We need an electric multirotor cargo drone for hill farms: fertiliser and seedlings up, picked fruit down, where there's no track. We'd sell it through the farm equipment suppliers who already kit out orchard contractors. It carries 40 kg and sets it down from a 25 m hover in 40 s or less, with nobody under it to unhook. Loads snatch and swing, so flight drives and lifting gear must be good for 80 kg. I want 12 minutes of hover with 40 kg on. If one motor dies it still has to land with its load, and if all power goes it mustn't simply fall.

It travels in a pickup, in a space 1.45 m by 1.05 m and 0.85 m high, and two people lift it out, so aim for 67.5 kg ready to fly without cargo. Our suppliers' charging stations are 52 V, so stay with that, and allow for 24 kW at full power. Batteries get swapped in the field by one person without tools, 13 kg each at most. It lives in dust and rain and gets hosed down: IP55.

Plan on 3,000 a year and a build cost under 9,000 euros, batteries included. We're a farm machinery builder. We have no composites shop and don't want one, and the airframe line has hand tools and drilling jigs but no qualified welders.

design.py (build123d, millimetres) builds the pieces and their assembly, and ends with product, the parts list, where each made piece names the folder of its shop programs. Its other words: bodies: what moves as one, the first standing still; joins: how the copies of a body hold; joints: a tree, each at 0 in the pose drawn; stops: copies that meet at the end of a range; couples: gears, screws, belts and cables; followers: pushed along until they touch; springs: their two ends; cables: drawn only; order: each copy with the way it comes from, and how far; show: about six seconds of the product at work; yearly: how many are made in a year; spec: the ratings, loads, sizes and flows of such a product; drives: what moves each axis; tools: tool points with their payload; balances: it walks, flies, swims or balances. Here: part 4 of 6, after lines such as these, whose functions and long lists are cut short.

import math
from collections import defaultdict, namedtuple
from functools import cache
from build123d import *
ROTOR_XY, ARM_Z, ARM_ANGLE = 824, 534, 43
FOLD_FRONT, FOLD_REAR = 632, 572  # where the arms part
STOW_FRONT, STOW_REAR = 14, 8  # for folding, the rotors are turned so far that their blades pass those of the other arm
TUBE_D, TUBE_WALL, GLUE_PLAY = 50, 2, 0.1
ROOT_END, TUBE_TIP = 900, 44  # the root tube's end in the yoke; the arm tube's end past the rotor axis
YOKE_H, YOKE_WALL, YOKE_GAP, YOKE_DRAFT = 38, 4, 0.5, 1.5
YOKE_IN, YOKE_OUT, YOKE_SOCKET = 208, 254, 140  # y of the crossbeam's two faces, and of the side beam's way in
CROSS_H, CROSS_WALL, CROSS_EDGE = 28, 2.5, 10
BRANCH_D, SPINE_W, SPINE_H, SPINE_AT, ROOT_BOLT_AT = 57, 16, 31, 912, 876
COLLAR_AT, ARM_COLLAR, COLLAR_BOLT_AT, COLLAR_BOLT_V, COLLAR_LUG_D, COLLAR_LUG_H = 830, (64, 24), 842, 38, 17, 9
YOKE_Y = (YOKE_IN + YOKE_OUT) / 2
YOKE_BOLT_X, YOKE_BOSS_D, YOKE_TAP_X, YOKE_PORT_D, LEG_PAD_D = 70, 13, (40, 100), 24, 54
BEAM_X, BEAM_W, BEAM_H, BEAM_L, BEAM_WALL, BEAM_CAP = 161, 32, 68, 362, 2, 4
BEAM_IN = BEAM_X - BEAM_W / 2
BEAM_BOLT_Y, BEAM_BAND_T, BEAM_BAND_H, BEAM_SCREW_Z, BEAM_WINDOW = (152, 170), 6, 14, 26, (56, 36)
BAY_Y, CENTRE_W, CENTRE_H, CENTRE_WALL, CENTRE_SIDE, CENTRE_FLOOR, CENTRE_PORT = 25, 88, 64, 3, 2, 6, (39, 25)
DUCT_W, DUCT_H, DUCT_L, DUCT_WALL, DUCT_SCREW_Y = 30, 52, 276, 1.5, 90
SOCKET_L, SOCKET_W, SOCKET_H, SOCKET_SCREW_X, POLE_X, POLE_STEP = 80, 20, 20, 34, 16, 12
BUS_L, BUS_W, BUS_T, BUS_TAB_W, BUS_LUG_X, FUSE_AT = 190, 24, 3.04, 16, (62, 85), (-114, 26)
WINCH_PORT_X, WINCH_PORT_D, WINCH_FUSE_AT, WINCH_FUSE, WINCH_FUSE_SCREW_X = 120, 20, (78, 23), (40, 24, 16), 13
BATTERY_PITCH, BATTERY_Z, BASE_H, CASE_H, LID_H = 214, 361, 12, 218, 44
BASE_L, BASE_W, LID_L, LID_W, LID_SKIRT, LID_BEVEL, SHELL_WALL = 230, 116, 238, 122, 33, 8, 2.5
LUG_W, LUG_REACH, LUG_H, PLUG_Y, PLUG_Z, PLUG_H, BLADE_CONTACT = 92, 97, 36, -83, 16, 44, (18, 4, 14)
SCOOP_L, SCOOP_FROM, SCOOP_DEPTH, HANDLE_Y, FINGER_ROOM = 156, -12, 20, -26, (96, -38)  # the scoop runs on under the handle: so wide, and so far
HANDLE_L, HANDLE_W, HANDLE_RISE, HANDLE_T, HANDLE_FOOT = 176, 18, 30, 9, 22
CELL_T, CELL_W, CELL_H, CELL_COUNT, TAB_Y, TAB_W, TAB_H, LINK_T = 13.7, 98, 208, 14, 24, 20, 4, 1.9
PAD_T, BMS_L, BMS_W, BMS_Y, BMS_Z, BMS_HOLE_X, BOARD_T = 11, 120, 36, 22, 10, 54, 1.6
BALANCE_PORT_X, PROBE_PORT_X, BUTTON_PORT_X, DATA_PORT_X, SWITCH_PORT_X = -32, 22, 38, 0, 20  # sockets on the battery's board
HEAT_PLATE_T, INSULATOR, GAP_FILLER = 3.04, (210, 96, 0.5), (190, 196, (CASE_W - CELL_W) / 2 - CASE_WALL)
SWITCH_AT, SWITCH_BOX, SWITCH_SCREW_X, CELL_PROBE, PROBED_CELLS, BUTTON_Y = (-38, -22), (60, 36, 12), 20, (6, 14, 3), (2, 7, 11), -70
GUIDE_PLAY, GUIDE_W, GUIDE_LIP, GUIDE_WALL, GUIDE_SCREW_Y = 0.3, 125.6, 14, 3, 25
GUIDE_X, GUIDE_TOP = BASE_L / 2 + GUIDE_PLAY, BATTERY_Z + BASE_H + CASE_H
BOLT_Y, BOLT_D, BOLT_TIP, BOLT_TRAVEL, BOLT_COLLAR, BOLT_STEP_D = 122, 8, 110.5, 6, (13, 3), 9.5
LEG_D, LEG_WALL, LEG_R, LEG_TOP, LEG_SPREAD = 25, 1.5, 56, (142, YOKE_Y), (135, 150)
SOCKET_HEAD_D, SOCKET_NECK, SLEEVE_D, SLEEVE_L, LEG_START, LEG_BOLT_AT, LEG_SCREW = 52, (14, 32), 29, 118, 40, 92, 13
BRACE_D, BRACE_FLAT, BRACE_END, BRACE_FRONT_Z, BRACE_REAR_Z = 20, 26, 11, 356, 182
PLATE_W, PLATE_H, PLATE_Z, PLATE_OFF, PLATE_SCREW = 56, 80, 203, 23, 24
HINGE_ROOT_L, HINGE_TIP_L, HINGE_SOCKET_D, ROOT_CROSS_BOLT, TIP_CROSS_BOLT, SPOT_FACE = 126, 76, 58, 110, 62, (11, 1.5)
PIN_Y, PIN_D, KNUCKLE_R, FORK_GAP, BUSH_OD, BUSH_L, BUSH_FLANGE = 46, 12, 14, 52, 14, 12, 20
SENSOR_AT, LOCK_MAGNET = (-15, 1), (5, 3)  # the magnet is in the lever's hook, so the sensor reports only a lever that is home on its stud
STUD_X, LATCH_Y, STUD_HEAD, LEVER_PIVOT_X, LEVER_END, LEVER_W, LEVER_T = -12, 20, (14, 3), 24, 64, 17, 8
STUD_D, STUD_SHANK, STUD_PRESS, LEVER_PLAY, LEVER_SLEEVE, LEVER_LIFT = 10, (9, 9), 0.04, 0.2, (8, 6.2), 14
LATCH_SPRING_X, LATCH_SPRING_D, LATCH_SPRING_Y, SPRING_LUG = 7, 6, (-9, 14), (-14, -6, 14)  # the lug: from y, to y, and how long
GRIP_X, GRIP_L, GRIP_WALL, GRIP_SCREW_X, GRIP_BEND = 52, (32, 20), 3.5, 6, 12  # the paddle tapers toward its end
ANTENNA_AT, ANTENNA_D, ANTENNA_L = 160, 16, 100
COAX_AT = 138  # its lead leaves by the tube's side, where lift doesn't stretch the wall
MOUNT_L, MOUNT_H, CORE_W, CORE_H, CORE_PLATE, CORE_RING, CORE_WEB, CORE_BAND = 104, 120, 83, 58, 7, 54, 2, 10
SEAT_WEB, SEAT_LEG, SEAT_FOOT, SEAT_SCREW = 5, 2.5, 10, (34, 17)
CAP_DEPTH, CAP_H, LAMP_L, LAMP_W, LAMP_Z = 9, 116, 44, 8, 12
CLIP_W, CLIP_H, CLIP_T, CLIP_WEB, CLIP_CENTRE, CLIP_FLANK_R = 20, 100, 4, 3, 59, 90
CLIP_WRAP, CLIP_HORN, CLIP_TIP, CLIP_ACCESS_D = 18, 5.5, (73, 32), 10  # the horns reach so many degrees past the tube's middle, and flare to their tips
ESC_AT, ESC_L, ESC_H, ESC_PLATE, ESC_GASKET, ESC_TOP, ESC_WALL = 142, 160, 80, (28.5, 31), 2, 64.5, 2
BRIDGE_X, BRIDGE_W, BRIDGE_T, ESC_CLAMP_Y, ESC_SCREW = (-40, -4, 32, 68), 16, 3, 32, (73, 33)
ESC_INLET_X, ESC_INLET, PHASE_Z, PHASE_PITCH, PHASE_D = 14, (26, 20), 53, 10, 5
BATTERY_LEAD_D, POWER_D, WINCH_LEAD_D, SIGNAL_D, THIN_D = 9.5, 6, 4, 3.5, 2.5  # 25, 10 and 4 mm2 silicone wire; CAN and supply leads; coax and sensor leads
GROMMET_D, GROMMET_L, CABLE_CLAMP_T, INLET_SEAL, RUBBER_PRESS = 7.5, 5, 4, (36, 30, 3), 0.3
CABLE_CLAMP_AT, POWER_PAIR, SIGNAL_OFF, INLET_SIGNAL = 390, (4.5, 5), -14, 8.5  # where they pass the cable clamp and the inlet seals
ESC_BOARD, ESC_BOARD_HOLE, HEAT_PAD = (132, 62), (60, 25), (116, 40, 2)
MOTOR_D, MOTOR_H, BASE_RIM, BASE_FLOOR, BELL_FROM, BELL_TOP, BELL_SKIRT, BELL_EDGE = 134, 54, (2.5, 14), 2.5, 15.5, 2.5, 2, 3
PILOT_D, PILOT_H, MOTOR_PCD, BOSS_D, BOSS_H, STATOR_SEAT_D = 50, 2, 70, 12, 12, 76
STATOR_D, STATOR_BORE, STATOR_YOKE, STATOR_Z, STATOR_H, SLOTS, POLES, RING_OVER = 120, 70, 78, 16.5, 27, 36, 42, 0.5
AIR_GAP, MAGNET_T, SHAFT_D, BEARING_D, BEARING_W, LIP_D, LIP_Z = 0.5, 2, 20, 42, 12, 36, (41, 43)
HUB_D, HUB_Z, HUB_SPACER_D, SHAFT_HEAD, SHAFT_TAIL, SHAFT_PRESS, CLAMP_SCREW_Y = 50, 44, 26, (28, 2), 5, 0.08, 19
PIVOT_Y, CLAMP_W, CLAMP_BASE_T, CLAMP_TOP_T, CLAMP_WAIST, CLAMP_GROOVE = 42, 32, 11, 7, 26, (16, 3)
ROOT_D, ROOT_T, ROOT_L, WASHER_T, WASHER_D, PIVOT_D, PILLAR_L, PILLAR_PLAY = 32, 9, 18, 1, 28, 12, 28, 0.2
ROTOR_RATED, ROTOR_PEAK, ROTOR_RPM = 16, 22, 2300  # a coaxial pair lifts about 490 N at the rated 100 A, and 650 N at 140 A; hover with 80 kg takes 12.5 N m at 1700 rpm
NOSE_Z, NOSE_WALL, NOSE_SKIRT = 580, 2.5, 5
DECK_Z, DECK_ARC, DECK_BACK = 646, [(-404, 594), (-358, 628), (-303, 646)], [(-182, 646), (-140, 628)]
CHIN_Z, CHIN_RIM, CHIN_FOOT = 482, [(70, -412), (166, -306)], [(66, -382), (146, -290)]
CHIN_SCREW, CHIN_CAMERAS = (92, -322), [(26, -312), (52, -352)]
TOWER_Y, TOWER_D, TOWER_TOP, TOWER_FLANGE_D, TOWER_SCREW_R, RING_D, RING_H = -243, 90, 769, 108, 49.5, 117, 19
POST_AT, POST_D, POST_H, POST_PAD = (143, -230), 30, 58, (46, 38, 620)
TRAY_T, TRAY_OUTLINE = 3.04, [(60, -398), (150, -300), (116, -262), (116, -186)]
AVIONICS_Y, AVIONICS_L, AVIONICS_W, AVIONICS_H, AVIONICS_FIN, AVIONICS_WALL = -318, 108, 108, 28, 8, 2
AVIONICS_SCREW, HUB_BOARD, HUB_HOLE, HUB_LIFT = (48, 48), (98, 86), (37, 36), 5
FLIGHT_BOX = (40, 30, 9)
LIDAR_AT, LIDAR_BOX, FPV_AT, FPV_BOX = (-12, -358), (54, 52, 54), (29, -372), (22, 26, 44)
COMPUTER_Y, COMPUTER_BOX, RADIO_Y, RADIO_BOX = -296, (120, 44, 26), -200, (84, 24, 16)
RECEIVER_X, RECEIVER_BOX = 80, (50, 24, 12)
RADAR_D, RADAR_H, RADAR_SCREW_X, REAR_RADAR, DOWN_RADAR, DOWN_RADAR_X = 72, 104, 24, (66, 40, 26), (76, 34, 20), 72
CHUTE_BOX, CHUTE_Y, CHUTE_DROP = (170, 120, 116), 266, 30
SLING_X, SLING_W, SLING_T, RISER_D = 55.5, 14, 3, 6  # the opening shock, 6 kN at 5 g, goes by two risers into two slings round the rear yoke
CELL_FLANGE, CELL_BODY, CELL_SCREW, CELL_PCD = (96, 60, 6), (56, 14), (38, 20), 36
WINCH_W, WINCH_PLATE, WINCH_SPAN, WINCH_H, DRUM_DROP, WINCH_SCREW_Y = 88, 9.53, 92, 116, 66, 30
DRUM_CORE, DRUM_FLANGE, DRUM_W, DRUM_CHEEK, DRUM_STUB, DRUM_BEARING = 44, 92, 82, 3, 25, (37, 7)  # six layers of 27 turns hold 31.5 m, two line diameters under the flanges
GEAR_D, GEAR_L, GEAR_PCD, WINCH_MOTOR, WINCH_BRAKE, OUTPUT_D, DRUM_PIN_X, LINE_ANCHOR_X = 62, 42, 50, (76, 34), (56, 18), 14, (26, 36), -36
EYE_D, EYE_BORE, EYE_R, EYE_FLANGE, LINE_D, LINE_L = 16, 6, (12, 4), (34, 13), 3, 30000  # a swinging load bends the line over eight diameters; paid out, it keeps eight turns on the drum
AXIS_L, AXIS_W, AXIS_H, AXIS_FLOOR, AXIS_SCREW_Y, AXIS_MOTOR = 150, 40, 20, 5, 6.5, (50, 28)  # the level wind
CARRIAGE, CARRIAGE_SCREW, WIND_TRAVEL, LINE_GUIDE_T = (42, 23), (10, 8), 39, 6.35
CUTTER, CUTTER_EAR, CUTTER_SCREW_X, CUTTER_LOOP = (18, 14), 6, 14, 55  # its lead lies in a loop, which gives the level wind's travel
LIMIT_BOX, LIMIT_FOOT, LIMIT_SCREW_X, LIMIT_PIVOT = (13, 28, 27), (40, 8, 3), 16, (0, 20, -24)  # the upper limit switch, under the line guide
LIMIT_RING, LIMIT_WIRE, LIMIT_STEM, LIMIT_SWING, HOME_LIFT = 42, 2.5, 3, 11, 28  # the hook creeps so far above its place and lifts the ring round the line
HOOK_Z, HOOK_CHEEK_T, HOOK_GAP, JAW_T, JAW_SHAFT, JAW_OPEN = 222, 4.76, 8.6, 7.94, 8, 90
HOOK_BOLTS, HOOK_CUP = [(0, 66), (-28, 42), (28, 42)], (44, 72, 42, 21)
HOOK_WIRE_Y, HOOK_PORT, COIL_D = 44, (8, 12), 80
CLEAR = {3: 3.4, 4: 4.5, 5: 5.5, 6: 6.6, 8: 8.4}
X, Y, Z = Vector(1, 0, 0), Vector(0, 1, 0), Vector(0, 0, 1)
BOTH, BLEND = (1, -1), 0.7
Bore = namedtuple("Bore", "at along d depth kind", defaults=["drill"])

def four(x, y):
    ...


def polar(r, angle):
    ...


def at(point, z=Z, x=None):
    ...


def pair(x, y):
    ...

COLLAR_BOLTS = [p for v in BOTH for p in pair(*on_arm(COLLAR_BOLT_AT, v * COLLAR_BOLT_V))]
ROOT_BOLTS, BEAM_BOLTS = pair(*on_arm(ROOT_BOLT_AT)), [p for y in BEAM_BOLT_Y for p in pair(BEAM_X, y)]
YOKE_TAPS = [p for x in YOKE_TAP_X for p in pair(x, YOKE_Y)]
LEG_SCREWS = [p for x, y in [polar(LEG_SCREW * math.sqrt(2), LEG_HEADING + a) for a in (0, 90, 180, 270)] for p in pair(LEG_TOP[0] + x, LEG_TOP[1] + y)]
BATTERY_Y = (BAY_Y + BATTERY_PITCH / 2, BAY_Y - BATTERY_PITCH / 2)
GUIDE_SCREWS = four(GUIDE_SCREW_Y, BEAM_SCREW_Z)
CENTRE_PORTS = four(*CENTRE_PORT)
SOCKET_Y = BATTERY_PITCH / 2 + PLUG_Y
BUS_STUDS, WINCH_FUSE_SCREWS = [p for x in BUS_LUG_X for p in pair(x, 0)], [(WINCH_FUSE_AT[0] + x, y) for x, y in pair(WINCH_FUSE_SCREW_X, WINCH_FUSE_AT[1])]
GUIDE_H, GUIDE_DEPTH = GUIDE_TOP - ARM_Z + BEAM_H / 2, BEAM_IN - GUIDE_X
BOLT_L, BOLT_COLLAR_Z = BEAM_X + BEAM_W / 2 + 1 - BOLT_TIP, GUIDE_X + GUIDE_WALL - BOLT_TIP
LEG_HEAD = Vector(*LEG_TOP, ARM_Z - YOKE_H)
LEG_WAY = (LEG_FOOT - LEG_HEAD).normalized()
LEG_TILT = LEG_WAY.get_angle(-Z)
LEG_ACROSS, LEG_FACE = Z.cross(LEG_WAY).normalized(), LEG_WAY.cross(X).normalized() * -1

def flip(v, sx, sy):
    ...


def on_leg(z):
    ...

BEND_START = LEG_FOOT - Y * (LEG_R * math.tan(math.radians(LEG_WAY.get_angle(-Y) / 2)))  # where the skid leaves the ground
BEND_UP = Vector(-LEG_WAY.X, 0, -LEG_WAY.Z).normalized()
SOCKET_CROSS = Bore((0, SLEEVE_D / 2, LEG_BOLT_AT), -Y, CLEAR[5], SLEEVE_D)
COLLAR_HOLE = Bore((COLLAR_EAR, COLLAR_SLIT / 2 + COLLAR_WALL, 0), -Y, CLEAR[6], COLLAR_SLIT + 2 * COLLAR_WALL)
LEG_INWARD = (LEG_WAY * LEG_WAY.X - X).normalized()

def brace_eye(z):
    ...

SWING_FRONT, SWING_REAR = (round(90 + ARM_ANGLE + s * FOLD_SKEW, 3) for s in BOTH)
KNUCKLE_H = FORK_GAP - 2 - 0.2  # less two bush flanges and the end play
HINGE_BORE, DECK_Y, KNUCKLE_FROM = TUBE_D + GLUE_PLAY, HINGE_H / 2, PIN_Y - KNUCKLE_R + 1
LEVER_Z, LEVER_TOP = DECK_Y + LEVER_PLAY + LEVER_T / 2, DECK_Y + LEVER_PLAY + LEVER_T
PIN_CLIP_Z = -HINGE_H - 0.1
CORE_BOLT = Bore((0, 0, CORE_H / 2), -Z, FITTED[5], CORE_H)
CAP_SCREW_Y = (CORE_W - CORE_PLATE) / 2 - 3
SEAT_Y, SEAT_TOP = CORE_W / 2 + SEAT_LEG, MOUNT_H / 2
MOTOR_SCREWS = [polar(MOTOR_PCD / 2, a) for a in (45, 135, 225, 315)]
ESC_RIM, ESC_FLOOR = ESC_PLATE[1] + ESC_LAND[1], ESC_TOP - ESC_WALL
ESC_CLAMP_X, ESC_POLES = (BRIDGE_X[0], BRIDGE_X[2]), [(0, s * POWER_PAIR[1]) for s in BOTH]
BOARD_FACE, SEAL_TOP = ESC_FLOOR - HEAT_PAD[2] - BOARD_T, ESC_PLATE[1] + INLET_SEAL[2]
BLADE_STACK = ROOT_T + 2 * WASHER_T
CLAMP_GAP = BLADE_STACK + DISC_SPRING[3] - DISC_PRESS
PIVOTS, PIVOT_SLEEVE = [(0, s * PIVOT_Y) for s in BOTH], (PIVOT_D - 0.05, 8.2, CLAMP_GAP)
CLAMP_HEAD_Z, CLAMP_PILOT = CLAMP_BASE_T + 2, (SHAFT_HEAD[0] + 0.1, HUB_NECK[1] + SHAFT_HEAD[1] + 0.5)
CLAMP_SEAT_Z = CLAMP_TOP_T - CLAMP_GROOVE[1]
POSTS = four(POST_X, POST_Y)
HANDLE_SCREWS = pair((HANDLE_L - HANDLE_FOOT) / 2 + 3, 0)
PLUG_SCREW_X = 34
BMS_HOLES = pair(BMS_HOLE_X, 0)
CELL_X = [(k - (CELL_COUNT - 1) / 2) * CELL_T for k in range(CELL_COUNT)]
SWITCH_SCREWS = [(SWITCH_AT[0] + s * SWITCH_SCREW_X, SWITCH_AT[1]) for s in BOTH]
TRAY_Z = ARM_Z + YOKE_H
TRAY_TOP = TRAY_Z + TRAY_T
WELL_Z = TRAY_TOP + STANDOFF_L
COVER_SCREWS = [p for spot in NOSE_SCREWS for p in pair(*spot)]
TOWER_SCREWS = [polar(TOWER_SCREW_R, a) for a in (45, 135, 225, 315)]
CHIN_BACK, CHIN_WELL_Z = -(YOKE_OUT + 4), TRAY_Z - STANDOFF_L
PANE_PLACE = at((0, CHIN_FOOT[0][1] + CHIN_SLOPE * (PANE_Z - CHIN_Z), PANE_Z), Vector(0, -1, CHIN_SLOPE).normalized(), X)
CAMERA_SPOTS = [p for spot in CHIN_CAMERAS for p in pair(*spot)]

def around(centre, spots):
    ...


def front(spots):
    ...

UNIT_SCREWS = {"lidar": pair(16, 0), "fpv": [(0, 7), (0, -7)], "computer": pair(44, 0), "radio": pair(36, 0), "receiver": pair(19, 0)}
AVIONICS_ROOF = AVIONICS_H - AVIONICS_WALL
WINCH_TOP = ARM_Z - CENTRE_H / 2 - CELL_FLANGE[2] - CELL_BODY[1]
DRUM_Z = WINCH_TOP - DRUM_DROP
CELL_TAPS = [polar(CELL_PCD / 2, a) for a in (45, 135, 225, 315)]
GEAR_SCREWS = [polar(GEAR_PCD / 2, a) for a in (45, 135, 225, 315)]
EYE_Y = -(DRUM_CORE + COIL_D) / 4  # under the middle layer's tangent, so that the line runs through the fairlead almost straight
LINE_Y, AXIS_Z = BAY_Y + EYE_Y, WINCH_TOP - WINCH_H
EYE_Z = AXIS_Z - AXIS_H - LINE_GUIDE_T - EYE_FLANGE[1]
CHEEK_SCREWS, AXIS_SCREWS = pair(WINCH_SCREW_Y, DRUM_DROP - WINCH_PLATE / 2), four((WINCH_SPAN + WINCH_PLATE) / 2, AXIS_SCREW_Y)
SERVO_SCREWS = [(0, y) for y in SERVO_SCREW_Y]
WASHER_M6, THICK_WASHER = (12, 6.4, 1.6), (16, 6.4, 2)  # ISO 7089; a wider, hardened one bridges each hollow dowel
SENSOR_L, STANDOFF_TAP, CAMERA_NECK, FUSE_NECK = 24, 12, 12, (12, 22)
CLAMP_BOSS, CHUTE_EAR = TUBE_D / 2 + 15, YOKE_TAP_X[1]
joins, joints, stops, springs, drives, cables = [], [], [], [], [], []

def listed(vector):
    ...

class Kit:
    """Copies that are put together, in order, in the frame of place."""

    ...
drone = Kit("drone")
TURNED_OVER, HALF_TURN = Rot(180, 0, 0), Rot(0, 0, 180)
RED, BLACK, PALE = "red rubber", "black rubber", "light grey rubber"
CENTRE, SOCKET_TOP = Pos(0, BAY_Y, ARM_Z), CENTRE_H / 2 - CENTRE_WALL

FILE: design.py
BUS_Z = (SOCKET_TOP - SOCKET_H - 3, SOCKET_TOP - SOCKET_H - 3 - POLE_STEP)  # top faces of the plus and the minus bar
drone.put("Centre beam", CENTRE)
bus = Kit("bus", CENTRE)
for s, pole in zip(BOTH, ("plus", "minus")):
    bar = bus if s > 0 else bus.kit(pole)
    bar_place = Pos(0, 0, BUS_Z[0] - BUS_T) if s > 0 else Pos(0, 0, BUS_Z[1]) * TURNED_OVER
    copper = bar.put("Bus bar", bar_place)
    for x, y in BUS_STUDS:
        bar.put("Stud M5x16", bar_place * Pos(x, y), Z * -s, 20, join=(copper, "press"))
    if s > 0:
        bus.several("Battery socket", [Pos(0, SOCKET_Y, SOCKET_TOP), HALF_TURN * Pos(0, SOCKET_Y, SOCKET_TOP)])
    else:
        bus.take(bar, -Z, 40)
    bus.screws("Cap screw M6x10", [(k * s * POLE_X, k * SOCKET_Y) for k in BOTH], BUS_Z[s < 0] - BUS_T, -1)
drone.take(bus, X, 260)
drone.screws("Button screw M4x10", four(SOCKET_SCREW_X, SOCKET_Y), CENTRE_H / 2, place=CENTRE)
for s, z in zip(BOTH, (BUS_Z[0], BUS_Z[1] - BUS_T)):
    drone.screws("Lock nut M5", BUS_STUDS, z, s, CENTRE)
    drone.steps[-1]["travel"] = CENTRE_H / 2
    joins += [[plug, "Centre beam-1", "press"] for plug in drone.several("Access plug", [CENTRE * at((x, y, s * CENTRE_H / 2), Z * s) for x, y in BUS_STUDS], 10)]
drone.put("Winch grommet", CENTRE * at((WINCH_PORT_X, 0, -CENTRE_H / 2), -Z), travel=10, join=("Centre beam-1", "press"))
drone.put("Winch fuse", CENTRE * Pos(*WINCH_FUSE_AT, -CENTRE_H / 2), -Z)
drone.screws("Button screw M4x25", WINCH_FUSE_SCREWS, -CENTRE_H / 2 - WINCH_FUSE[2], -1, CENTRE)
FUSE_PLACE = CENTRE * at((*FUSE_AT, -CENTRE_H / 2), -Z, X)
drone.put("Fuse holder", FUSE_PLACE)
drone.put("Panel nut", FUSE_PLACE * Pos(0, 0, -CENTRE_FLOOR) * TURNED_OVER, travel=FUSE_NECK[1])
drone.steps[-1] = {"put": drone.steps[-1]["put"], "path": [[0, 0, FUSE_NECK[1]], [-60, 0, 0]]}

# Winch
drone.put("Force sensor", CENTRE * Pos(0, 0, -CENTRE_H / 2), -Z)
drone.screws("Cap screw M6x12", four(*CELL_SCREW), -CENTRE_H / 2 - CELL_FLANGE[2], -1, CENTRE)
drone.put("Winch tie", Pos(0, BAY_Y, WINCH_TOP - WINCH_PLATE), -Z)
drone.screws("Cap screw M6x20", CELL_TAPS, WINCH_TOP - WINCH_PLATE, -1, Pos(0, BAY_Y))
CHEEKS = [at((s * WINCH_SPAN / 2, BAY_Y, DRUM_Z), X * s, Y * s) for s in BOTH]
for s, cheek_place in zip(BOTH, CHEEKS):
    side = Kit(f"winch side {s}", cheek_place)
    cheek = side.put("Winch cheek")
    if s > 0:
        gear = Pos(0, 0, WINCH_PLATE)
        side.step([side.copy("Winch motor", gear), side.copy("Winch output", gear, "drum"), side.copy("Winch brake", gear * Pos(0, 0, GEAR_L + WINCH_MOTOR[1]))], Z, 45)
        side.screws("Cap screw M5x12", GEAR_SCREWS, 5.2, -1)
    joins.append([side.bearing("6805", Location(), -Z, cheek, "drum"), "Winch drum-1", "press"])
    if s > 0:
        drum_place = Pos(0, 0, -WINCH_SPAN / 2)
        side.put("Winch drum", drum_place, -Z, 50, "drum")
        for x in DRUM_PIN_X:
            side.put("Dowel pin 5x40", drum_place * at((-20, 0, x), X), X, 45, "drum", ("Winch drum-1", "press"))
        side.put("Winch line", drum_place * Pos(0, 0, -DRUM_W / 2), body="drum", join=("Winch drum-1", "linked"), in_place="wound")
    drone.take(side, X * s, 120)
    drone.screws("Cap screw M5x20", CHEEK_SCREWS, WINCH_PLATE, place=cheek_place)
wind = Kit("level wind", Pos(0, BAY_Y, AXIS_Z))
slide = [wind.copy("Wind axis", Location()), wind.copy("Wind carriage", Location(), "line guide")]
drone.step(slide, -Z, 40)
drone.screws("Cap screw M4x12", AXIS_SCREWS, -AXIS_FLOOR, -1, wind.place)
guide = wind.kit("guide", Pos(0, 0, -AXIS_H - LINE_GUIDE_T), "line guide")
guide.put("Fairlead", Pos(0, EYE_Y), -Z, join=(guide.put("Line guide"), "press"))
guide.put("Line cutter", Pos(0, EYE_Y, LINE_GUIDE_T))
guide.screws("Cap screw M3x12", pair(CUTTER_SCREW_X, EYE_Y), LINE_GUIDE_T + CUTTER_EAR)
drone.take(guide, -Z, 40)
drone.screws("Cap screw M3x12", four(*CARRIAGE_SCREW), 0, -1, guide.place, guide.body)
wind.joint(wind.name, "slide", "frame", guide.body, (0, 0, -AXIS_H), X, range=[-WIND_TRAVEL, WIND_TRAVEL])
limit = [guide.copy("Limit switch", Location()), guide.copy("Limit lever", Location(), "limit lever")]
drone.step(limit, -Z, 40)
drone.screws("Cap screw M3x8", pair(LIMIT_SCREW_X, 0), -LIMIT_FOOT[2], -1, guide.place, guide.body)
guide.joint("limit lever", "hinge", guide.body, "limit lever", LIMIT_PIVOT, -X, range=[0, LIMIT_SWING])
stops.append({"joint": "limit lever", "at": 0, "between": limit[::-1]})
stops += [{"joint": wind.name, "at": s * WIND_TRAVEL, "between": slide[::-1]} for s in BOTH]
drives.append({"joint": wind.name, "by": slide, "rated": 400, "peak": 500, "speed": 15})  # 0.1 N m on a lead of 1; it follows the drum's encoder, one line diameter a turn
HOME_TURN = math.floor(math.degrees(HOME_LIFT / (COIL_D / 2)))  # of the drum, until the limit switch stops it
drone.joint("winch", "hinge", "frame", "drum", (0, BAY_Y, DRUM_Z), X)
drives.append({"joint": "winch", "by": ["Winch motor-1", "Winch output-1"], "rated": 42, "peak": 80, "speed": 1800, "brake": True})

# Side beams with guides, battery bolts and ducts
bolts = {}
for s, piece in zip(BOTH, ("Side beam right", "Side beam left")):
    beam = Kit(piece.lower())
    beam.put(piece, Pos(s * BEAM_X, 0, ARM_Z))
    for k, end, middle in zip(BOTH, ("rear", "front"), BATTERY_Y):
        bolt_place, guide_place = at((BOLT_TIP, k * BOLT_Y, ARM_Z + BEAM_SCREW_Z - 2), X, Y), at((s * GUIDE_X, middle, ARM_Z), X * s, Y * s)
        if s > 0:
            bolt = Kit(f"{end} bolt", bolt_place, f"{end} bolt")
            pin = bolt.put("Battery bolt")
            coil = bolt.put("Bolt spring", Pos(0, 0, BOLT_COLLAR_Z + BOLT_COLLAR[1]), travel=60, body="frame")
            beam.take(bolt, -X, 45)
            springs.append({"copy": coil, "from": ["frame", bolt.point(0, 0, BEAM_IN - BOLT_TIP)], "to": [bolt.body, bolt.point(0, 0, BOLT_COLLAR_Z + BOLT_COLLAR[1])]})
        shoe = beam.put("Keyed guide" if s == k else "Battery guide", guide_place, X * -s, 45)
        beam.screws("Cap screw M4x10", GUIDE_SCREWS, GUIDE_DEPTH - GUIDE_WALL, -1, guide_place)
        if s > 0:
            bolts[end] = bolt
            bolt.joint(f"{end} bolt", "slide", "frame", bolt.body, (0, 0, 0), Z, range=[0, BOLT_TRAVEL])
            stops += [{"joint": f"{end} bolt", "at": 0, "between": [pin, shoe]}, {"joint": f"{end} bolt", "at": BOLT_TRAVEL, "between": [pin, "Side beam right-1"]}]
    duct_place = Pos(s * BEAM_X, 0, ARM_Z - BEAM_H / 2)
    beam.put("Cable duct", duct_place, -Z)
    beam.screws("Cap screw M4x8", [(0, k * DUCT_SCREW_Y) for k in BOTH], -DUCT_WALL, -1, duct_place)
    drone.take(beam, X * s, 80)
    drone.screws("Cap screw M5x14", CENTRE_PORTS, BEAM_BAND_T, place=at((s * BEAM_IN, BAY_Y, ARM_Z), X * s, Y))
    drone.steps[-1]["travel"] = BEAM_W + 14
drone.several("Crush sleeve", [Pos(x, s * y, ARM_Z) for x, y in BEAM_BOLTS for s in BOTH], 2 * YOKE_H)

# Lower yoke halves and landing gear
YOKES = [Pos(0, 0, ARM_Z), Pos(0, 0, ARM_Z) * HALF_TURN]
drone.several("Yoke half", [yoke * Rot(0, 180, 0) for yoke in YOKES], 60)
for sx in BOTH:
    skid = Kit(f"landing frame {sx}")
    frame = skid.put("Landing frame", Location() if sx > 0 else HALF_TURN)
    for sy, z in zip(BOTH, (BRACE_REAR_Z, BRACE_FRONT_Z)):
        down = flip(LEG_WAY, sx, sy)
        skid.put("Foot heel", at(flip(BEND_START, sx, sy), Y * sy, flip(BEND_UP, sx, 1).cross(Y * sy)), join=(frame, "glue"))
        skid.put("Leg collar", at(flip(on_leg(z), sx, sy), down, flip(LEG_INWARD, sx, sy)), -down, 360, join=(frame, "clamp"))
        socket_place = at(flip(LEG_HEAD, sx, sy), down, (Z + down * math.cos(math.radians(LEG_TILT))).normalized())
        skid.put("Leg socket", socket_place, -down, 90)
        skid.bolt("Button screw M5x40", "Lock nut M5", Bore((socket_place * Pos(SOCKET_CROSS.at)).position, -Plane(socket_place).y_dir, CLEAR[5], SLEEVE_D))
    face = flip(LEG_FACE, sx, -1)
    plate_place = at(flip(on_leg(PLATE_Z), sx, -1), face, flip(LEG_WAY, sx, -1).cross(face))
    skid.put("Leg plate", plate_place)
    skid.screws("Tapping screw 3.5x32", [(0, k * PLATE_SCREW) for k in BOTH], -LEG_D / 2, -1, plate_place)
    drone.take(skid, -Z, 40)
for yoke in YOKES:
    drone.screws("Cap screw M5x12", LEG_SCREWS, YOKE_WALL - YOKE_H, place=yoke)
for sy, z, piece in ((1, BRACE_REAR_Z, "Rear brace"), (-1, BRACE_FRONT_Z, "Front brace")):
    eye, face = flip(brace_eye(z), 0, sy), flip(LEG_FACE, 1, sy)
    brace_place = at(eye, face, X)
    drone.put(piece, brace_place, face.cross(X) * sy, 60)
    for x in (brace_eye(z).X, -brace_eye(z).X):
        drone.bolt("Button screw M6x20", "Lock nut M6", Bore(eye + X * x + face * (COLLAR_HOLE.depth / 2), -face, CLEAR[6], COLLAR_HOLE.depth))
RADAR_PLACE = brace_place * at((DOWN_RADAR_X, -BRACE_D / 2, 0), Y, X)
drone.put("Down radar", RADAR_PLACE, -Plane(RADAR_PLACE).z_dir)
drone.several("Radar spacer", [RADAR_PLACE * Pos(x, y) for x, y in pair(RADAR_SCREW_X, 0)], BRACE_D + 3)
drone.screws("Button screw M4x25", pair(RADAR_SCREW_X, 0), BRACE_D, place=RADAR_PLACE)

# Arms: name, side, end, and the spin of the upper rotor. They fold in mirror pairs along the two sides: the front ones back, then the rear ones forward outside them.
ARMS = [("front left", -1, -1, 1), ("front right", 1, -1, -1), ("rear right", 1, 1, 1), ("rear left", -1, 1, -1)]


def arm_place(sx, sy):
    """x runs outward along the arm from its rotor axis."""
    dx, dy = polar(1, ARM_ANGLE)
    return at((sx * ROTOR_XY, sy * ROTOR_XY, ARM_Z), Z, (sx * dx, sy * dy, 0))


def fold_of(sy):
    return FOLD_REAR if sy > 0 else FOLD_FRONT


def hinge_bolt(kit, x):
    kit.bolt("Cap screw M5x65", "Lock nut M5", Bore((x, 0, HINGE_SOCKET_D / 2), -Z, CLEAR[5], HINGE_SOCKET_D), SPOT_FACE[1])


def outboard(sx, sy):
    """The side of an arm, in its own y, that is away from the nose or tail: there are its hinge's pin and its latch's paddle."""
    return -sx * sy


roots, bells, folded = {}, {}, {}
for name, sx, sy, spin in ARMS:
    root, out = Kit(f"{name} root", arm_place(sx, sy) * Pos(-fold_of(sy), 0, 0)), outboard(sx, sy)
    pipe = root.put("Rear root tube" if sy > 0 else "Front root tube", at((fold_of(sy) - ROOT_END, 0, 0), Z * out, X))
    root.put("Antenna clamp", Pos(-ANTENNA_AT, 0, 0), X, 150, join=(pipe, "clamp"))
    root.put("Lead grommet", at((-COAX_AT, out * (RUBBER_PRESS - TUBE_D / 2), 0), Y * -out), travel=10, join=(pipe, "press"))
    root.put("Radio antenna", Pos(-ANTENNA_AT, 0, -CLAMP_BOSS), -Z)
    half = root.put("Hinge root" if out < 0 else "Mirrored hinge root", at((0, 0, 0), -X, -Y), X, 90, join=(pipe, "glue"))
    hinge_bolt(root, -ROOT_CROSS_BOLT)
    root.put("Hall sensor", at((SENSOR_AT[0], out * SENSOR_AT[1], DECK_Y - 0.5), -Z), Z, 30, join=(half, "glue"))  # set to its gap with thread locker
    roots[name] = half, root.put("Catch stud", Pos(STUD_X, out * LATCH_Y, DECK_Y), join=(half, "press"))
    drone.take(root, Z, 60)
drone.several("Yoke cap", YOKES, 60)
for yoke in YOKES:
    for through, z, screw, washer, size in ((pair(YOKE_BOLT_X, YOKE_Y), CROSS_H, "Cap screw M6x70", "Washer M6", WASHER_M6), (ROOT_BOLTS, SPINE_H, "Cap screw M6x80", "Washer M6", WASHER_M6),
                                            (BEAM_BOLTS, YOKE_H, "Cap screw M6x90", "Thick washer", THICK_WASHER)):
        for s, piece in zip(BOTH, (screw, "Lock nut M6")):
            drone.screws(washer, through, s * z, s, yoke)
            drone.screws(piece, through, s * (z + size[2]), s, yoke)
    for s, piece in zip(BOTH, ("Cap screw M6x25", "Lock nut M6")):
        drone.screws(piece, COLLAR_BOLTS, s * COLLAR_LUG_H, s, yoke)
front_nuts = drone.steps.pop()["put"]  # these come in over the front legs, and under the antennas
drone.steps += [{"put": front_nuts[:2], "path": [[0, 0, -37], [0, -200, 0]]}, {"put": front_nuts[2:], "path": [[0, 0, -135], [0, -200, 0]]}]

def build_motor(arm, level, place, rotor):
    """A motor on its seat; returns the kit, and its stator and magnet ring."""
    motor = arm.kit(f"{level} motor", place * Pos(0, 0, SEAT_TOP))
    base = motor.put("Motor base")
    joins.extend([grommet, base, "press"] for grommet in motor.several("Lead grommet", [at((k * PHASE_PITCH, -PHASE_Z, 0), -Z) for k in (-1, 0, 1)], 10))
    inner = [motor.bearing("6004", Pos(0, 0, LIP_Z[0] - BEARING_W), -Z, base, rotor)]
    motor.put("Bearing spacer", Pos(0, 0, BEARING_W - PILOT_H), -Z)
    inner.append(motor.bearing("6004", Pos(0, 0, -PILOT_H), -Z, base, rotor))
    stator = motor.put("Stator", Pos(0, 0, STATOR_Z), join=(base, "glue"))
    turning = motor.kit("bell", body=rotor)
    bell = turning.put("Motor bell" if level == "upper" else "Lower bell")
    ring = turning.put("Magnet ring", Pos(0, 0, STATOR_Z - RING_OVER), -Z, join=(bell, "glue"))
    shaft = turning.put("Motor shaft", travel=80, join=(bell, "press"))
    joins.extend([name, shaft, "press"] for name in inner)
    motor.put("Hub spacer", Pos(0, 0, LIP_Z[0]), body=rotor)
    motor.take(turning, Z, 70)
    motor.put("Circlip 20", Pos(0, 0, -PILOT_H - 1.2), -Z, 15, rotor, (shaft, "snap"))
    motor.put("Motor seat", Pos(0, 0, -SEAT_TOP), -Z)
    motor.screws("Cap screw M6x16", MOTOR_SCREWS, -SEAT_WEB, -1, locked_in=base)
    bells[rotor] = bell
    return motor, [stator, ring]


def fit_blades(arm, place, up, rotor, hand):
    """The clamp is turned over on a lower motor, but the blades are not."""
    top = place * Pos(0, 0, SEAT_TOP + MOTOR_H)
    base = arm.put("Clamp base", top, body=rotor)
    arm.screws("Cap screw M6x20", [(0, s * CLAMP_SCREW_Y) for s in BOTH], CLAMP_HEAD_Z, place=top, body=rotor, locked_in=bells[rotor])
    seats = [top * Pos(x, y, CLAMP_BASE_T) for x, y in PIVOTS]
    arm.several("Pivot sleeve", seats, body=rotor)
    washers = arm.several("Blade washer", seats, body=rotor)
    for s in (-hand * up, hand * up):  # the blade that lies nearer the motor goes in first
        name, pivot = f"{rotor} blade {1 + (s < 0)}", (0, s * PIVOT_Y, up * (SEAT_TOP + MOTOR_H + CLAMP_BASE_T + BLADE_STACK / 2))
        wing = arm.put("Blade ccw" if hand > 0 else "Blade cw", Pos(pivot) * HALF_TURN, Z * up, 30, name)
        ends = sorted([s, -181 * s])
        arm.joint(name, "hinge", rotor, name, pivot, Z, range=ends, holds_by=[washers[s < 0], wing])
        stops.extend({"joint": name, "at": end, "between": [wing, base]} for end in ends)
    arm.several("Blade washer", [seat * Pos(0, 0, BLADE_STACK - WASHER_T) for seat in seats], body=rotor)
    arm.several("Disc spring", [seat * Pos(0, 0, BLADE_STACK) for seat in seats], body=rotor)
    arm.put("Clamp plate", top * Pos(0, 0, CLAMP_BASE_T + CLAMP_GAP), body=rotor)
    arm.screws("Button screw M8x25", PIVOTS, CLAMP_BASE_T + CLAMP_GAP + CLAMP_SEAT_Z, place=top, body=rotor, locked_in=base)


def fit_controllers(arm, pipe):
    sides = [at((-ESC_AT, 0, 0), Y * s, X) for s in BOTH]
    saddles = [arm.put("ESC saddle", place, join=(pipe, "clamp")) for place in sides]
    for place, saddle, other in zip(sides, saddles, saddles[::-1]):
        arm.screws("Cap screw M4x40", [(x, ESC_CLAMP_Y) for x in ESC_CLAMP_X], ESC_PLATE[1], place=place, locked_in=other)  # with sealant under the head too
        seal = arm.put("Inlet seal", place * Pos(ESC_INLET_X, 0, ESC_PLATE[1]), join=(saddle, "glue"))
        arm.put("Controller socket", place * Pos(ESC_INLET_X, 0, SEAL_TOP), join=(seal, "glue"))
    for k, place in enumerate(sides):
        esc = arm.kit(f"controller {k + 1}", place)
        housing = esc.put("ESC housing")
        grommets = esc.several("Lead grommet", [at((ESC_L / 2 - 0.4, j * PHASE_PITCH, PHASE_Z), X) for j in (-1, 0, 1)], 10)
        joins.extend([grommet, housing, "press"] for grommet in grommets)
        esc.put("Heat pad", Pos(0, 0, ESC_FLOOR - HEAT_PAD[2]), -Z, join=(housing, "glue"))
        circuit = esc.kit("board", Pos(0, 0, BOARD_FACE + BOARD_T) * TURNED_OVER)
        circuit.put("Controller plug", Pos(ESC_INLET_X, 0, BOARD_T), join=(circuit.put("ESC board"), "solder"))
        esc.take(circuit, -Z, 40)
        esc.screws("Cap screw M3x8", four(*ESC_BOARD_HOLE), BOARD_FACE, -1)
        arm.put("ESC gasket", place * Pos(0, 0, ESC_PLATE[1]))
        arm.take(esc, Plane(place).z_dir, 40)
        arm.screws("Cap screw M4x40", four(*ESC_SCREW), ESC_TOP, place=place)


first = {sx: {} for sx in BOTH}  # what has been moved on each side before the next arm folds
for name, sx, sy, spin in ARMS:
    arm, fold = Kit(f"{name} arm", arm_place(sx, sy), f"{name} arm"), fold_of(sy)
    hinge, out, (root_half, stud) = Pos(-fold, 0, 0), outboard(sx, sy), roots[name]
    pipe = arm.put("Rear arm tube" if sy > 0 else "Front arm tube")
    arm.put("Cable clamp", hinge * at((CABLE_CLAMP_AT, 0, 0), X, Y * out), X, fold + TUBE_TIP - CABLE_CLAMP_AT + 5, join=(pipe, "press"))
    half = arm.put("Hinge tip" if out > 0 else "Mirrored hinge tip", hinge * at((0, 0, 0), X, Y), -X, 90, join=(pipe, "glue"))
    hinge_bolt(arm, TIP_CROSS_BOLT - fold)
    for s in BOTH:
        arm.put("Hinge bush", hinge * at((0, out * PIN_Y, s * KNUCKLE_H / 2), Z * s), travel=15, join=(half, "press"))
    fit_controllers(arm, pipe)
    arm.put("Mount core", way=X, travel=110, join=(pipe, "glue"))
    arm.bolt("Cap screw M5x70", "Lock nut M5", CORE_BOLT)
    levels = [(level, up, place, f"{name} {level} rotor") for level, up, place in (("upper", 1, Location()), ("lower", -1, TURNED_OVER))]
    for level, up, place, rotor in levels:
        motor, parts = build_motor(arm, level, place, rotor)
        arm.take(motor, Z * up, 60)
        arm.joint(rotor, "hinge", arm.body, rotor, (0, 0, up * SEAT_TOP), Z * (spin * up))
        drives.append({"joint": rotor, "by": parts, "rated": ROTOR_RATED, "peak": ROTOR_PEAK, "speed": 6 * ROTOR_RPM})
    for s in BOTH:
        side, clipped = at((0, s * SEAT_Y, 0), Y * s, X), s == -sx  # the clip is on the side toward the nose
        arm.screws("Button screw M5x12", [p for p in four(*SEAT_SCREW) if p[0] < 0 or not clipped], 0, place=side)
        if clipped:
            folded[sx, sy] = arm.put("Arm clip", at((SEAT_SCREW[0], s * SEAT_Y, 0), X, Y * s), Y * s), pipe
            arm.screws("Button screw M5x16", [p for p in four(*SEAT_SCREW) if p[0] > 0], CLIP_T, place=side)
            arm.steps[-1]["travel"] = CLIP_TIP[0] + 16
    cap = arm.kit("cap", at((MOUNT_L / 2, 0, 0), X, Y))
    cap.put("Tip lamp", Pos(0, LAMP_Z, CAP_DEPTH - SHELL_WALL), -Z, join=(cap.put("Tip cap"), "glue"))
    arm.take(cap, X, 30)
    arm.screws("Button screw M4x10", pair(CAP_SCREW_Y, 0), SHELL_WALL, place=at((MOUNT_L / 2, 0, 0), X, Y))
    drone.take(arm, Vector(arm.way(X)), 60)

    fitted = Kit(f"{name} arm on its root", arm.place, arm.body)
    fitted.steps = drone.steps
    pin = fitted.put("Hinge pin", hinge * Pos(0, out * PIN_Y, DECK_Y), travel=90, body="frame")
    fitted.put("Circlip 12", hinge * Pos(0, out * PIN_Y, DECK_Y + PIN_CLIP_Z - 1), -Z, 15, "frame", (pin, "snap"))
    latch, pivot = arm.kit("latch", hinge, f"{name} latch"), (LEVER_PIVOT_X, out * LATCH_Y, DECK_Y)
    spring_ends = [(LATCH_SPRING_X, out * y, LEVER_Z) for y in LATCH_SPRING_Y]
    coil = fitted.put("Latch spring", hinge * at(spring_ends[0], Y * out), travel=8)
    lever = latch.put("Latch lever", at((0, 0, LEVER_Z), Z * out, X))
    latch.put("Lock magnet", Pos(SENSOR_AT[0], out * SENSOR_AT[1], LEVER_Z - LEVER_T / 2), -Z, join=(lever, "glue"))
    grip_place = at((GRIP_X, 0, 0), Z, X * out)
    latch.put("Latch grip", grip_place)
    latch.screws("Button screw M3x10", pair(GRIP_SCREW_X, LATCH_Y), LEVER_TOP + GRIP_WALL, place=grip_place)
    fitted.take(latch, Z, 60)
    fitted.steps[-1]["turn"] = {"at": latch.point(pivot), "axis": listed(Z * out), "angle": LEVER_LIFT}
    fitted.put("Lever sleeve", hinge * Pos(*pivot), travel=15)
    fitted.screws("Button screw M6x16", [pivot[:2]], LEVER_TOP + LEVER_PLAY, place=hinge)
    stowed = {rotor: -sx * spin * up * (STOW_REAR if sy > 0 else STOW_FRONT) for level, up, place, rotor in levels}
    first[sx] |= {latch.body: LEVER_LIFT} | stowed
    swing = SWING_REAR if sy > 0 else SWING_FRONT
    arm.joint(f"{name} fold", "hinge", "frame", arm.body, (-fold, out * PIN_Y, 0), Z * out, range=[0, swing], after=dict(first[sx]), holds_by=[lever, stud])
    first[sx][f"{name} fold"] = swing
    latch.joint(latch.body, "hinge", arm.body, latch.body, pivot, Z * out, range=[0, LEVER_LIFT])
    stops += [{"joint": f"{name} fold", "at": 0, "between": [half, root_half]},
              {"joint": f"{name} fold", "at": swing, "between": [folded[sx, 1][0], folded[sx, -1][1]] if sy > 0 else [half, root_half]},
              *[{"joint": latch.body, "at": end, "between": [lever, other]} for end, other in ((0, stud), (LEVER_LIFT, half))]]
    springs.append({"copy": coil, "from": [arm.body, latch.point(spring_ends[0])], "to": [latch.body, latch.point(spring_ends[1])]})
    for level, up, place, rotor in levels:
        fit_blades(fitted, place, up, rotor, spin * up)

# Nose
tray = Kit("nose tray", Pos(0, 0, TRAY_Z))
tray.put("Nose tray")
tray.several("Standoff", [Pos(x, y, TRAY_T) for x, y in COVER_SCREWS])
tray.screws("Countersunk screw M4x10", COVER_SCREWS, 0, -1)
tray.several("Standoff", [at((x, y, 0), -Z) for x, y in pair(*CHIN_SCREW)])
tray.screws("Button screw M4x10", pair(*CHIN_SCREW), TRAY_T)
for piece, centre, key in (("LiDAR", LIDAR_AT, "lidar"), ("Pilot camera", FPV_AT, "fpv"), ("Perception computer", (0, COMPUTER_Y), "computer")):
    tray.put(piece, Pos(*centre), -Z)
    tray.screws("Button screw M3x8", around(centre, UNIT_SCREWS[key]), TRAY_T)
for piece, x, key in (("Radio", 0, "radio"), ("Satellite receiver", RECEIVER_X, "receiver")):
    tray.put(piece, Pos(x, RADIO_Y, TRAY_T))
    tray.screws("Button screw M3x8", around((x, RADIO_Y), UNIT_SCREWS[key]), 0, -1)
box = tray.kit("avionics", Pos(0, AVIONICS_Y, TRAY_T))
box.put("Flight controller", Pos(0, -8, AVIONICS_ROOF - FLIGHT_BOX[2]), -Z, join=(box.put("Avionics box"), "glue"))
box.put("Hub board", Pos(0, 0, HUB_LIFT), -Z)
box.screws("Cap screw M3x8", four(*HUB_HOLE), HUB_LIFT, -1)
tray.take(box, Z, 50)
tray.screws("Button screw M3x8", around((0, AVIONICS_Y), four(*AVIONICS_SCREW)), 0, -1)
drone.take(tray, Z, 70)
drone.screws("Button screw M5x12", front(YOKE_TAPS), TRAY_TOP)
chin = Kit("chin")
chin.put("Nose pane", PANE_PLACE, join=(chin.put("Nose chin"), "glue"))
chin.several("Vision camera", [at((x, y, CHIN_Z), Z) for x, y in CAMERA_SPOTS])
chin.steps[-1]["from"] = listed(-Z)
chin.screws("Panel nut", CAMERA_SPOTS, CHIN_Z + NOSE_WALL)
drone.take(chin, -Z, 100)
drone.screws("Cap screw M4x10", pair(*CHIN_SCREW), CHIN_WELL_Z - NOSE_WALL, -1)
hood, tower = Kit("nose cover"), Pos(0, TOWER_Y, DECK_Z)
cover = hood.put("Nose cover")
hood.put("Tower radar", tower)
hood.screws("Button screw M4x10", pair(RADAR_SCREW_X, 0), -NOSE_WALL, -1, tower)
hood.put("Radome", tower, travel=120)
hood.screws("Tapping screw 2.9x9.5", TOWER_SCREWS, NOSE_WALL, place=tower)
hood.put("Tower ring", tower * Pos(0, 0, GLUE_PLAY), travel=130, join=(cover, "glue"))
hood.several("Satellite antenna", [Pos(x, y, POST_PAD[2]) for x, y in pair(*POST_AT)])
hood.screws("Panel nut", pair(*POST_AT), POST_PAD[2] - NOSE_WALL, -1)
drone.take(hood, Z, 80)
drone.screws("Cap screw M4x10", COVER_SCREWS, WELL_Z + NOSE_WALL)

# Tail
drone.put("Rear radar", Pos(0, YOKE_Y, ARM_Z - YOKE_H) * Rot(0, 180, 0))  # under the crossbeam
drone.screws("Button screw M5x12", pair(YOKE_TAP_X[0], YOKE_Y), ARM_Z - YOKE_H - 4, -1)
for x, y in pair(SLING_X, YOKE_Y):
    drone.put("Bridle sling", Pos(x, y, ARM_Z), join=("Yoke cap-1", "tie"), in_place="tied")
    lid_y, chute_top, riser_z = CHUTE_Y + CHUTE_BOX[1] / 2 - 12, ARM_Z - YOKE_H - CHUTE_DROP, ARM_Z - CROSS_H + CROSS_EDGE
    drone.wire(RISER_D, "grey fabric", (x, YOKE_OUT + SLING_T, riser_z), (x, lid_y, riser_z), (x, lid_y, chute_top))
drone.put("Parachute", Pos(0, YOKE_Y, ARM_Z - YOKE_H), -Z, 30)
drone.screws("Cap screw M5x14", pair(CHUTE_EAR, YOKE_Y), ARM_Z - YOKE_H - 5, -1)

# Hook
hook, outer = Kit("hook", at((0, LINE_Y, HOOK_Z), Y, -X), "hook"), HOOK_GAP / 2 + HOOK_CHEEK_T
face = hook.put("Hook cheek", Pos(0, 0, HOOK_GAP / 2))
hook.step([hook.copy("Hook servo", Pos(0, 0, outer)), hook.copy("Servo output", Pos(0, 0, outer), "jaw")], Z, 30)
hook.screws("Cap screw M3x10", SERVO_SCREWS, HOOK_GAP / 2, -1)
hook.put("Hook jaw", Pos(0, 0, -JAW_T / 2), -Z, body="jaw")
hook.several("Hook spacer", [at((x, y, HOOK_GAP / 2), -Z) for x, y in HOOK_BOLTS])
back, CELL_Y, RECEIVER_Y = hook.put("Hook cheek", Pos(0, 0, -outer), -Z), 5, 32
for s, cheek in zip(BOTH, (face, back)):
    hook.put("Lead grommet", at((0, HOOK_WIRE_Y, s * outer), Z * s), travel=10, join=(cheek, "press"))
hook.put("Hook battery", at((0, CELL_Y, -outer), -Z, X), join=(back, "glue"))
hook.put("Hook receiver", at((0, RECEIVER_Y, -outer), -Z, X), join=(back, "glue"))
for turn, piece in ((0, "Hook switch"), (180, "Charging socket")):
    shell = hook.kit(f"cover {turn}", Rot(0, turn, 0) * Pos(0, 0, outer))
    shell.put("Hook cover")
    shell.put(piece, Pos(0, HOOK_WIRE_Y, HOOK_CUP[2]))
    shell.screws("Port nut", [(0, HOOK_WIRE_Y)], HOOK_CUP[2] - SHELL_WALL, -1)
    hook.take(shell, Plane(Rot(0, turn, 0)).z_dir, 50)
hook.screws("Cap screw M4x30", HOOK_BOLTS, outer + SHELL_WALL)
hook.screws("Lock nut M4", HOOK_BOLTS, -outer - SHELL_WALL, -1)
drone.take(hook, -Z, 40)
drone.joint("line", "cord", guide.body, "hook", (0, LINE_Y, EYE_Z), -Z, range=[-HOME_LIFT, LINE_L])
hook.joint("hook jaw", "hinge", "hook", "jaw", (0, 0, 0), Z, range=[0, JAW_OPEN])
drives.append({"joint": "hook jaw", "by": ["Hook servo-1", "Servo output-1"], "rated": 1.5, "peak": 3, "speed": 300})

# Batteries
LID_Z = BASE_H + CASE_H + HEAT_PLATE_T
CELL_TOP = BASE_H + CELL_H - LID_Z
for end, middle, turn, pin in zip(("rear", "front"), BATTERY_Y, (Location(), HALF_TURN), ("Battery bolt-1", "Battery bolt-2")):
    pack = Kit(f"{end} battery", Pos(0, middle, BATTERY_Z) * turn, f"{end} battery")
    case = pack.put("Battery case", Pos(0, 0, BASE_H))
    base = pack.put("Battery base", way=-Z)
    pack.screws("Cap screw M4x12", POSTS, BASE_H - SHELL_WALL, -1)
    stack = pack.kit("cells", Pos(0, 0, BASE_H))
    cells = [stack.put("Pouch cell", Pos(x, 0, 0), X, 20) for x in CELL_X]
    joins += [[a, b, "glue"] for a, b in zip(cells, cells[1:])] + [[cell, base, "glue"] for cell in cells]  # taped to each other, and bedded in adhesive
    links = stack.several("Tab link", [Pos(x + CELL_T / 2, TAB_Y * (-1) ** k, CELL_H + TAB_H) for k, x in enumerate(CELL_X[:-1])])
    joins += [[link, cell, "weld"] for k, link in enumerate(links) for cell in cells[k:k + 2]]  # by laser, on the folded tabs
    for s, cell in zip(BOTH, (cells[-1], cells[0])):
        stack.put("Cell pad", at((s * CELL_COUNT * CELL_T / 2, 0, CELL_H / 2), X * s, Z), join=(cell, "glue"))
    for k in PROBED_CELLS:
        stack.put("Cell probe", Pos(CELL_X[k], 0, CELL_H), join=(cells[k], "glue"))
    pack.take(stack, Z, 225)
    for s in BOTH:
        pack.put("Gap filler", at((0, s * CELL_W / 2, BASE_H + CELL_H / 2), Y * s, X), join=(case, "glue"), in_place="poured")
    deck = pack.kit("plate", Pos(0, 0, BASE_H + CASE_H))
    plate = deck.put("Heat plate")
    deck.put("Battery switch", Pos(*SWITCH_AT, HEAT_PLATE_T))
    deck.screws("Countersunk screw M4x10", SWITCH_SCREWS, 0, -1)
    deck.put("Insulator", Pos(0, 0, -INSULATOR[2]), -Z, join=(plate, "glue"))
    pack.take(deck, Z, 20)
    top = pack.kit("lid", Pos(0, 0, LID_Z))
    lid = top.put("Battery lid")
    top.put("Battery handle", Pos(0, HANDLE_Y, LID_H))
    top.screws("Tapping screw 3.5x16", HANDLE_SCREWS, HANDLE_T / 2, place=Pos(0, HANDLE_Y, LID_H))
    top.put("Power button", Pos(0, BUTTON_Y, LUG_H + 2))
    top.screws("Port nut", [(0, BUTTON_Y)], LUG_H + 2 - SHELL_WALL, -1)
    top.put("BMS board", Pos(0, BMS_Y, BMS_Z), -Z)
    top.screws("Tapping screw 2.9x9.5", BMS_HOLES, BMS_Z, -1, Pos(0, BMS_Y))
    top.put("Battery plug", Pos(0, PLUG_Y, PLUG_Z), -Z)
    top.screws("Tapping screw 3.5x16", pair(PLUG_SCREW_X, PLUG_Y), PLUG_Z - 4, -1)
    pack.take(top, Z, 60)
    pack.screws("Cap screw M4x12", POSTS, LID_Z + SHELL_WALL)
    pack.steps[-1]["travel"] = LID_H + 12
    drone.take(pack, Z, 280)
    drone.steps[-1]["aside"] = {pin: [BOLT_TRAVEL, 0, 0]}  # by its ramp
    drone.put("Bolt knob", bolts[end].place * Pos(0, 0, BOLT_L), body=bolts[end].body)
    drone.screws("Cap screw M4x10", [(0, 0)], BOLT_L + SHELL_WALL, place=bolts[end].place, body=bolts[end].body)
    pack.joint(pack.body, "slide", "frame", pack.body, (0, 0, LID_Z), Z, range=[0, LID_Z + 4], comes_out=True, after={f"{end} bolt": BOLT_TRAVEL}, holds_by=[case, pin])
    pole_z, switch_z, port_z, edge = CELL_TOP + TAB_H + BATTERY_LEAD_D / 2, SWITCH_BOX[2] / 2 + 1, BMS_Z + 3, BMS_Y + BMS_W / 2 - 1
    top.wire(BATTERY_LEAD_D, BLACK, (CELL_X[0], -TAB_Y, pole_z), (SWITCH_AT[0] - SWITCH_BOX[0] / 2, -TAB_Y, switch_z))  # shunt and switch lie in the minus lead, where the monitor reads and works them
    top.wire(BATTERY_LEAD_D, BLACK, (-POLE_X, SWITCH_AT[1] - SWITCH_BOX[1] / 2, switch_z), (-POLE_X, PLUG_Y + 6, PLUG_Z + 7))
    top.wire(BATTERY_LEAD_D, RED, (CELL_X[-1], -TAB_Y, pole_z), (62, -TAB_Y, 10), (POLE_X, -TAB_Y - 12, 12), (POLE_X, PLUG_Y + 6, PLUG_Z + 7))
    for s, port, start in ((1, BALANCE_PORT_X, [(CELL_X[1], TAB_Y, CELL_TOP + TAB_H + LINK_T)]),  # the fifteen balance leads as one, and so those of the probes
                           (-1, PROBE_PORT_X, [(x, CELL_PROBE[1] / 2 + 1.3, CELL_TOP + 1.5) for x in (CELL_X[PROBED_CELLS[0]], -CELL_X[1])])):
        top.wire(THIN_D, PALE, *start, (*start[-1][:2], port_z), (s * CELL_X[1], edge + 14, port_z), (port, edge + 14, port_z), (port, edge, port_z))
    top.wire(THIN_D, BLACK, (SWITCH_PORT_X, BMS_Y - BMS_W / 2 + 1, port_z), (SWITCH_PORT_X, -12, switch_z), (SWITCH_AT[0] + SWITCH_BOX[0] / 2, -12, switch_z))
    top.wire(THIN_D, BLACK, (DATA_PORT_X, BMS_Y - BMS_W / 2 + 1, port_z), (DATA_PORT_X, PLUG_Y + SOCKET_W / 2, PLUG_Z - 2))
    top.wire(THIN_D, BLACK, (BUTTON_PORT_X, BMS_Y - BMS_W / 2 + 1, port_z), (BUTTON_PORT_X, -8, 19), (4, -8, 19), (4, BUTTON_Y + 14, 19), (0, BUTTON_Y, LUG_H - HOOK_PORT[1] - 4))

# Electrics.
# Main rail: two batteries, 52 V, 390 A together in hover with 80 kg and 500 A at most from each, through their solid-state switches and plugs to the two bus bars.
#   A seated battery stays off until its button is pressed, and then precharges the controllers before its switch closes.
#   Its CAN port is isolated from its cells, so the data lead's ground doesn't bridge the switch in the minus lead.
#   Each motor: bus bars, a 10 mm2 pair through side beam, yoke, root and hinge (there in a braided sleeve), a plug, its speed controller (100 A, 140 A peak), three phase wires.
#   Winch motor with its own driver, encoder and brake output: a 4 mm2 pair from the bus bars, 35 A, through a 50 A fuse under the centre beam.
#     Its driver reads the force sensor, which weighs the load, and gives 24 V and CAN to the level wind and the line cutter.
#     It winds the last half metre at 0.05 m/s, until the limit switch, on two cores of the cutter's lead, opens its hoist enable and zeroes its encoder.
#   Hub board: a 1.5 mm2 pair from the bus bars, 1.6 A, through a 5 A fuse that is changed from under the centre beam.
# Four rails from the hub board, each with its own fuse and 3 A converter:
#   12 V, 1.85 A: perception computer, and through it the cameras and the down radar. 12 V, 1.9 A: tower radar, rear radar and LiDAR.
#   12 V, 0.7 A: the radio alone. 5 V, 0.8 A: flight controller, satellite receiver and arm lock sensors.
# Coax: the four rod antennas to the radio, the two satellite antennas to their receiver.
# Three CAN buses from the hub board. Left and right: from the front arm's controllers through the hub to the rear arm's, ended in each arm's last controller, which feeds its lamp.
#   The third, at 250 kbit/s and ended on the hub board: batteries, winch, radars, computer, receiver, and the parachute, whose trigger also cuts the drives.
# Leads are drawn to their terminals without lugs, sleeves and small plugs, and a pair or bundle of thin ones as one lead
# The hook has its own battery, switch, charging socket and receiver. The stop command comes by radio, and opens the batteries' switches; so do their buttons.
BEAM_LANES, YOKE_LANE = (BEAM_X - 8, BEAM_X + 9.3), YOKE_IN + 8
INLET = ESC_INLET_X - ESC_AT
HUB_Y, HUB_DOOR, HUB_Z_IN = AVIONICS_Y + HUB_BOARD[1] / 2 - 3, AVIONICS_Y + AVIONICS_W / 2 + 14, TRAY_TOP + HUB_LIFT + BOARD_T + 3


def to_hub(sx, k, z):
    """From inside the front yoke, up through its port and into the avionics box; k tells the leads apart."""
    x, y = sx * (2.5 + 3.2 * (k % 3)), 3.4 * (k // 3) - 3
    return [(sx * 58, -YOKE_LANE, z), (x + sx * 22, y - YOKE_Y, z), (x, y - YOKE_Y, z), (x, y - YOKE_Y, HUB_Z_IN + 3 + y), (2 * x, HUB_Y, HUB_Z_IN + 1)]


def along_beam(sx, k, z):
    """From a side beam's inner lane to the hub."""
    return [(sx * BEAM_LANES[0], 1 - YOKE_LANE, z), *to_hub(sx, k, z)]
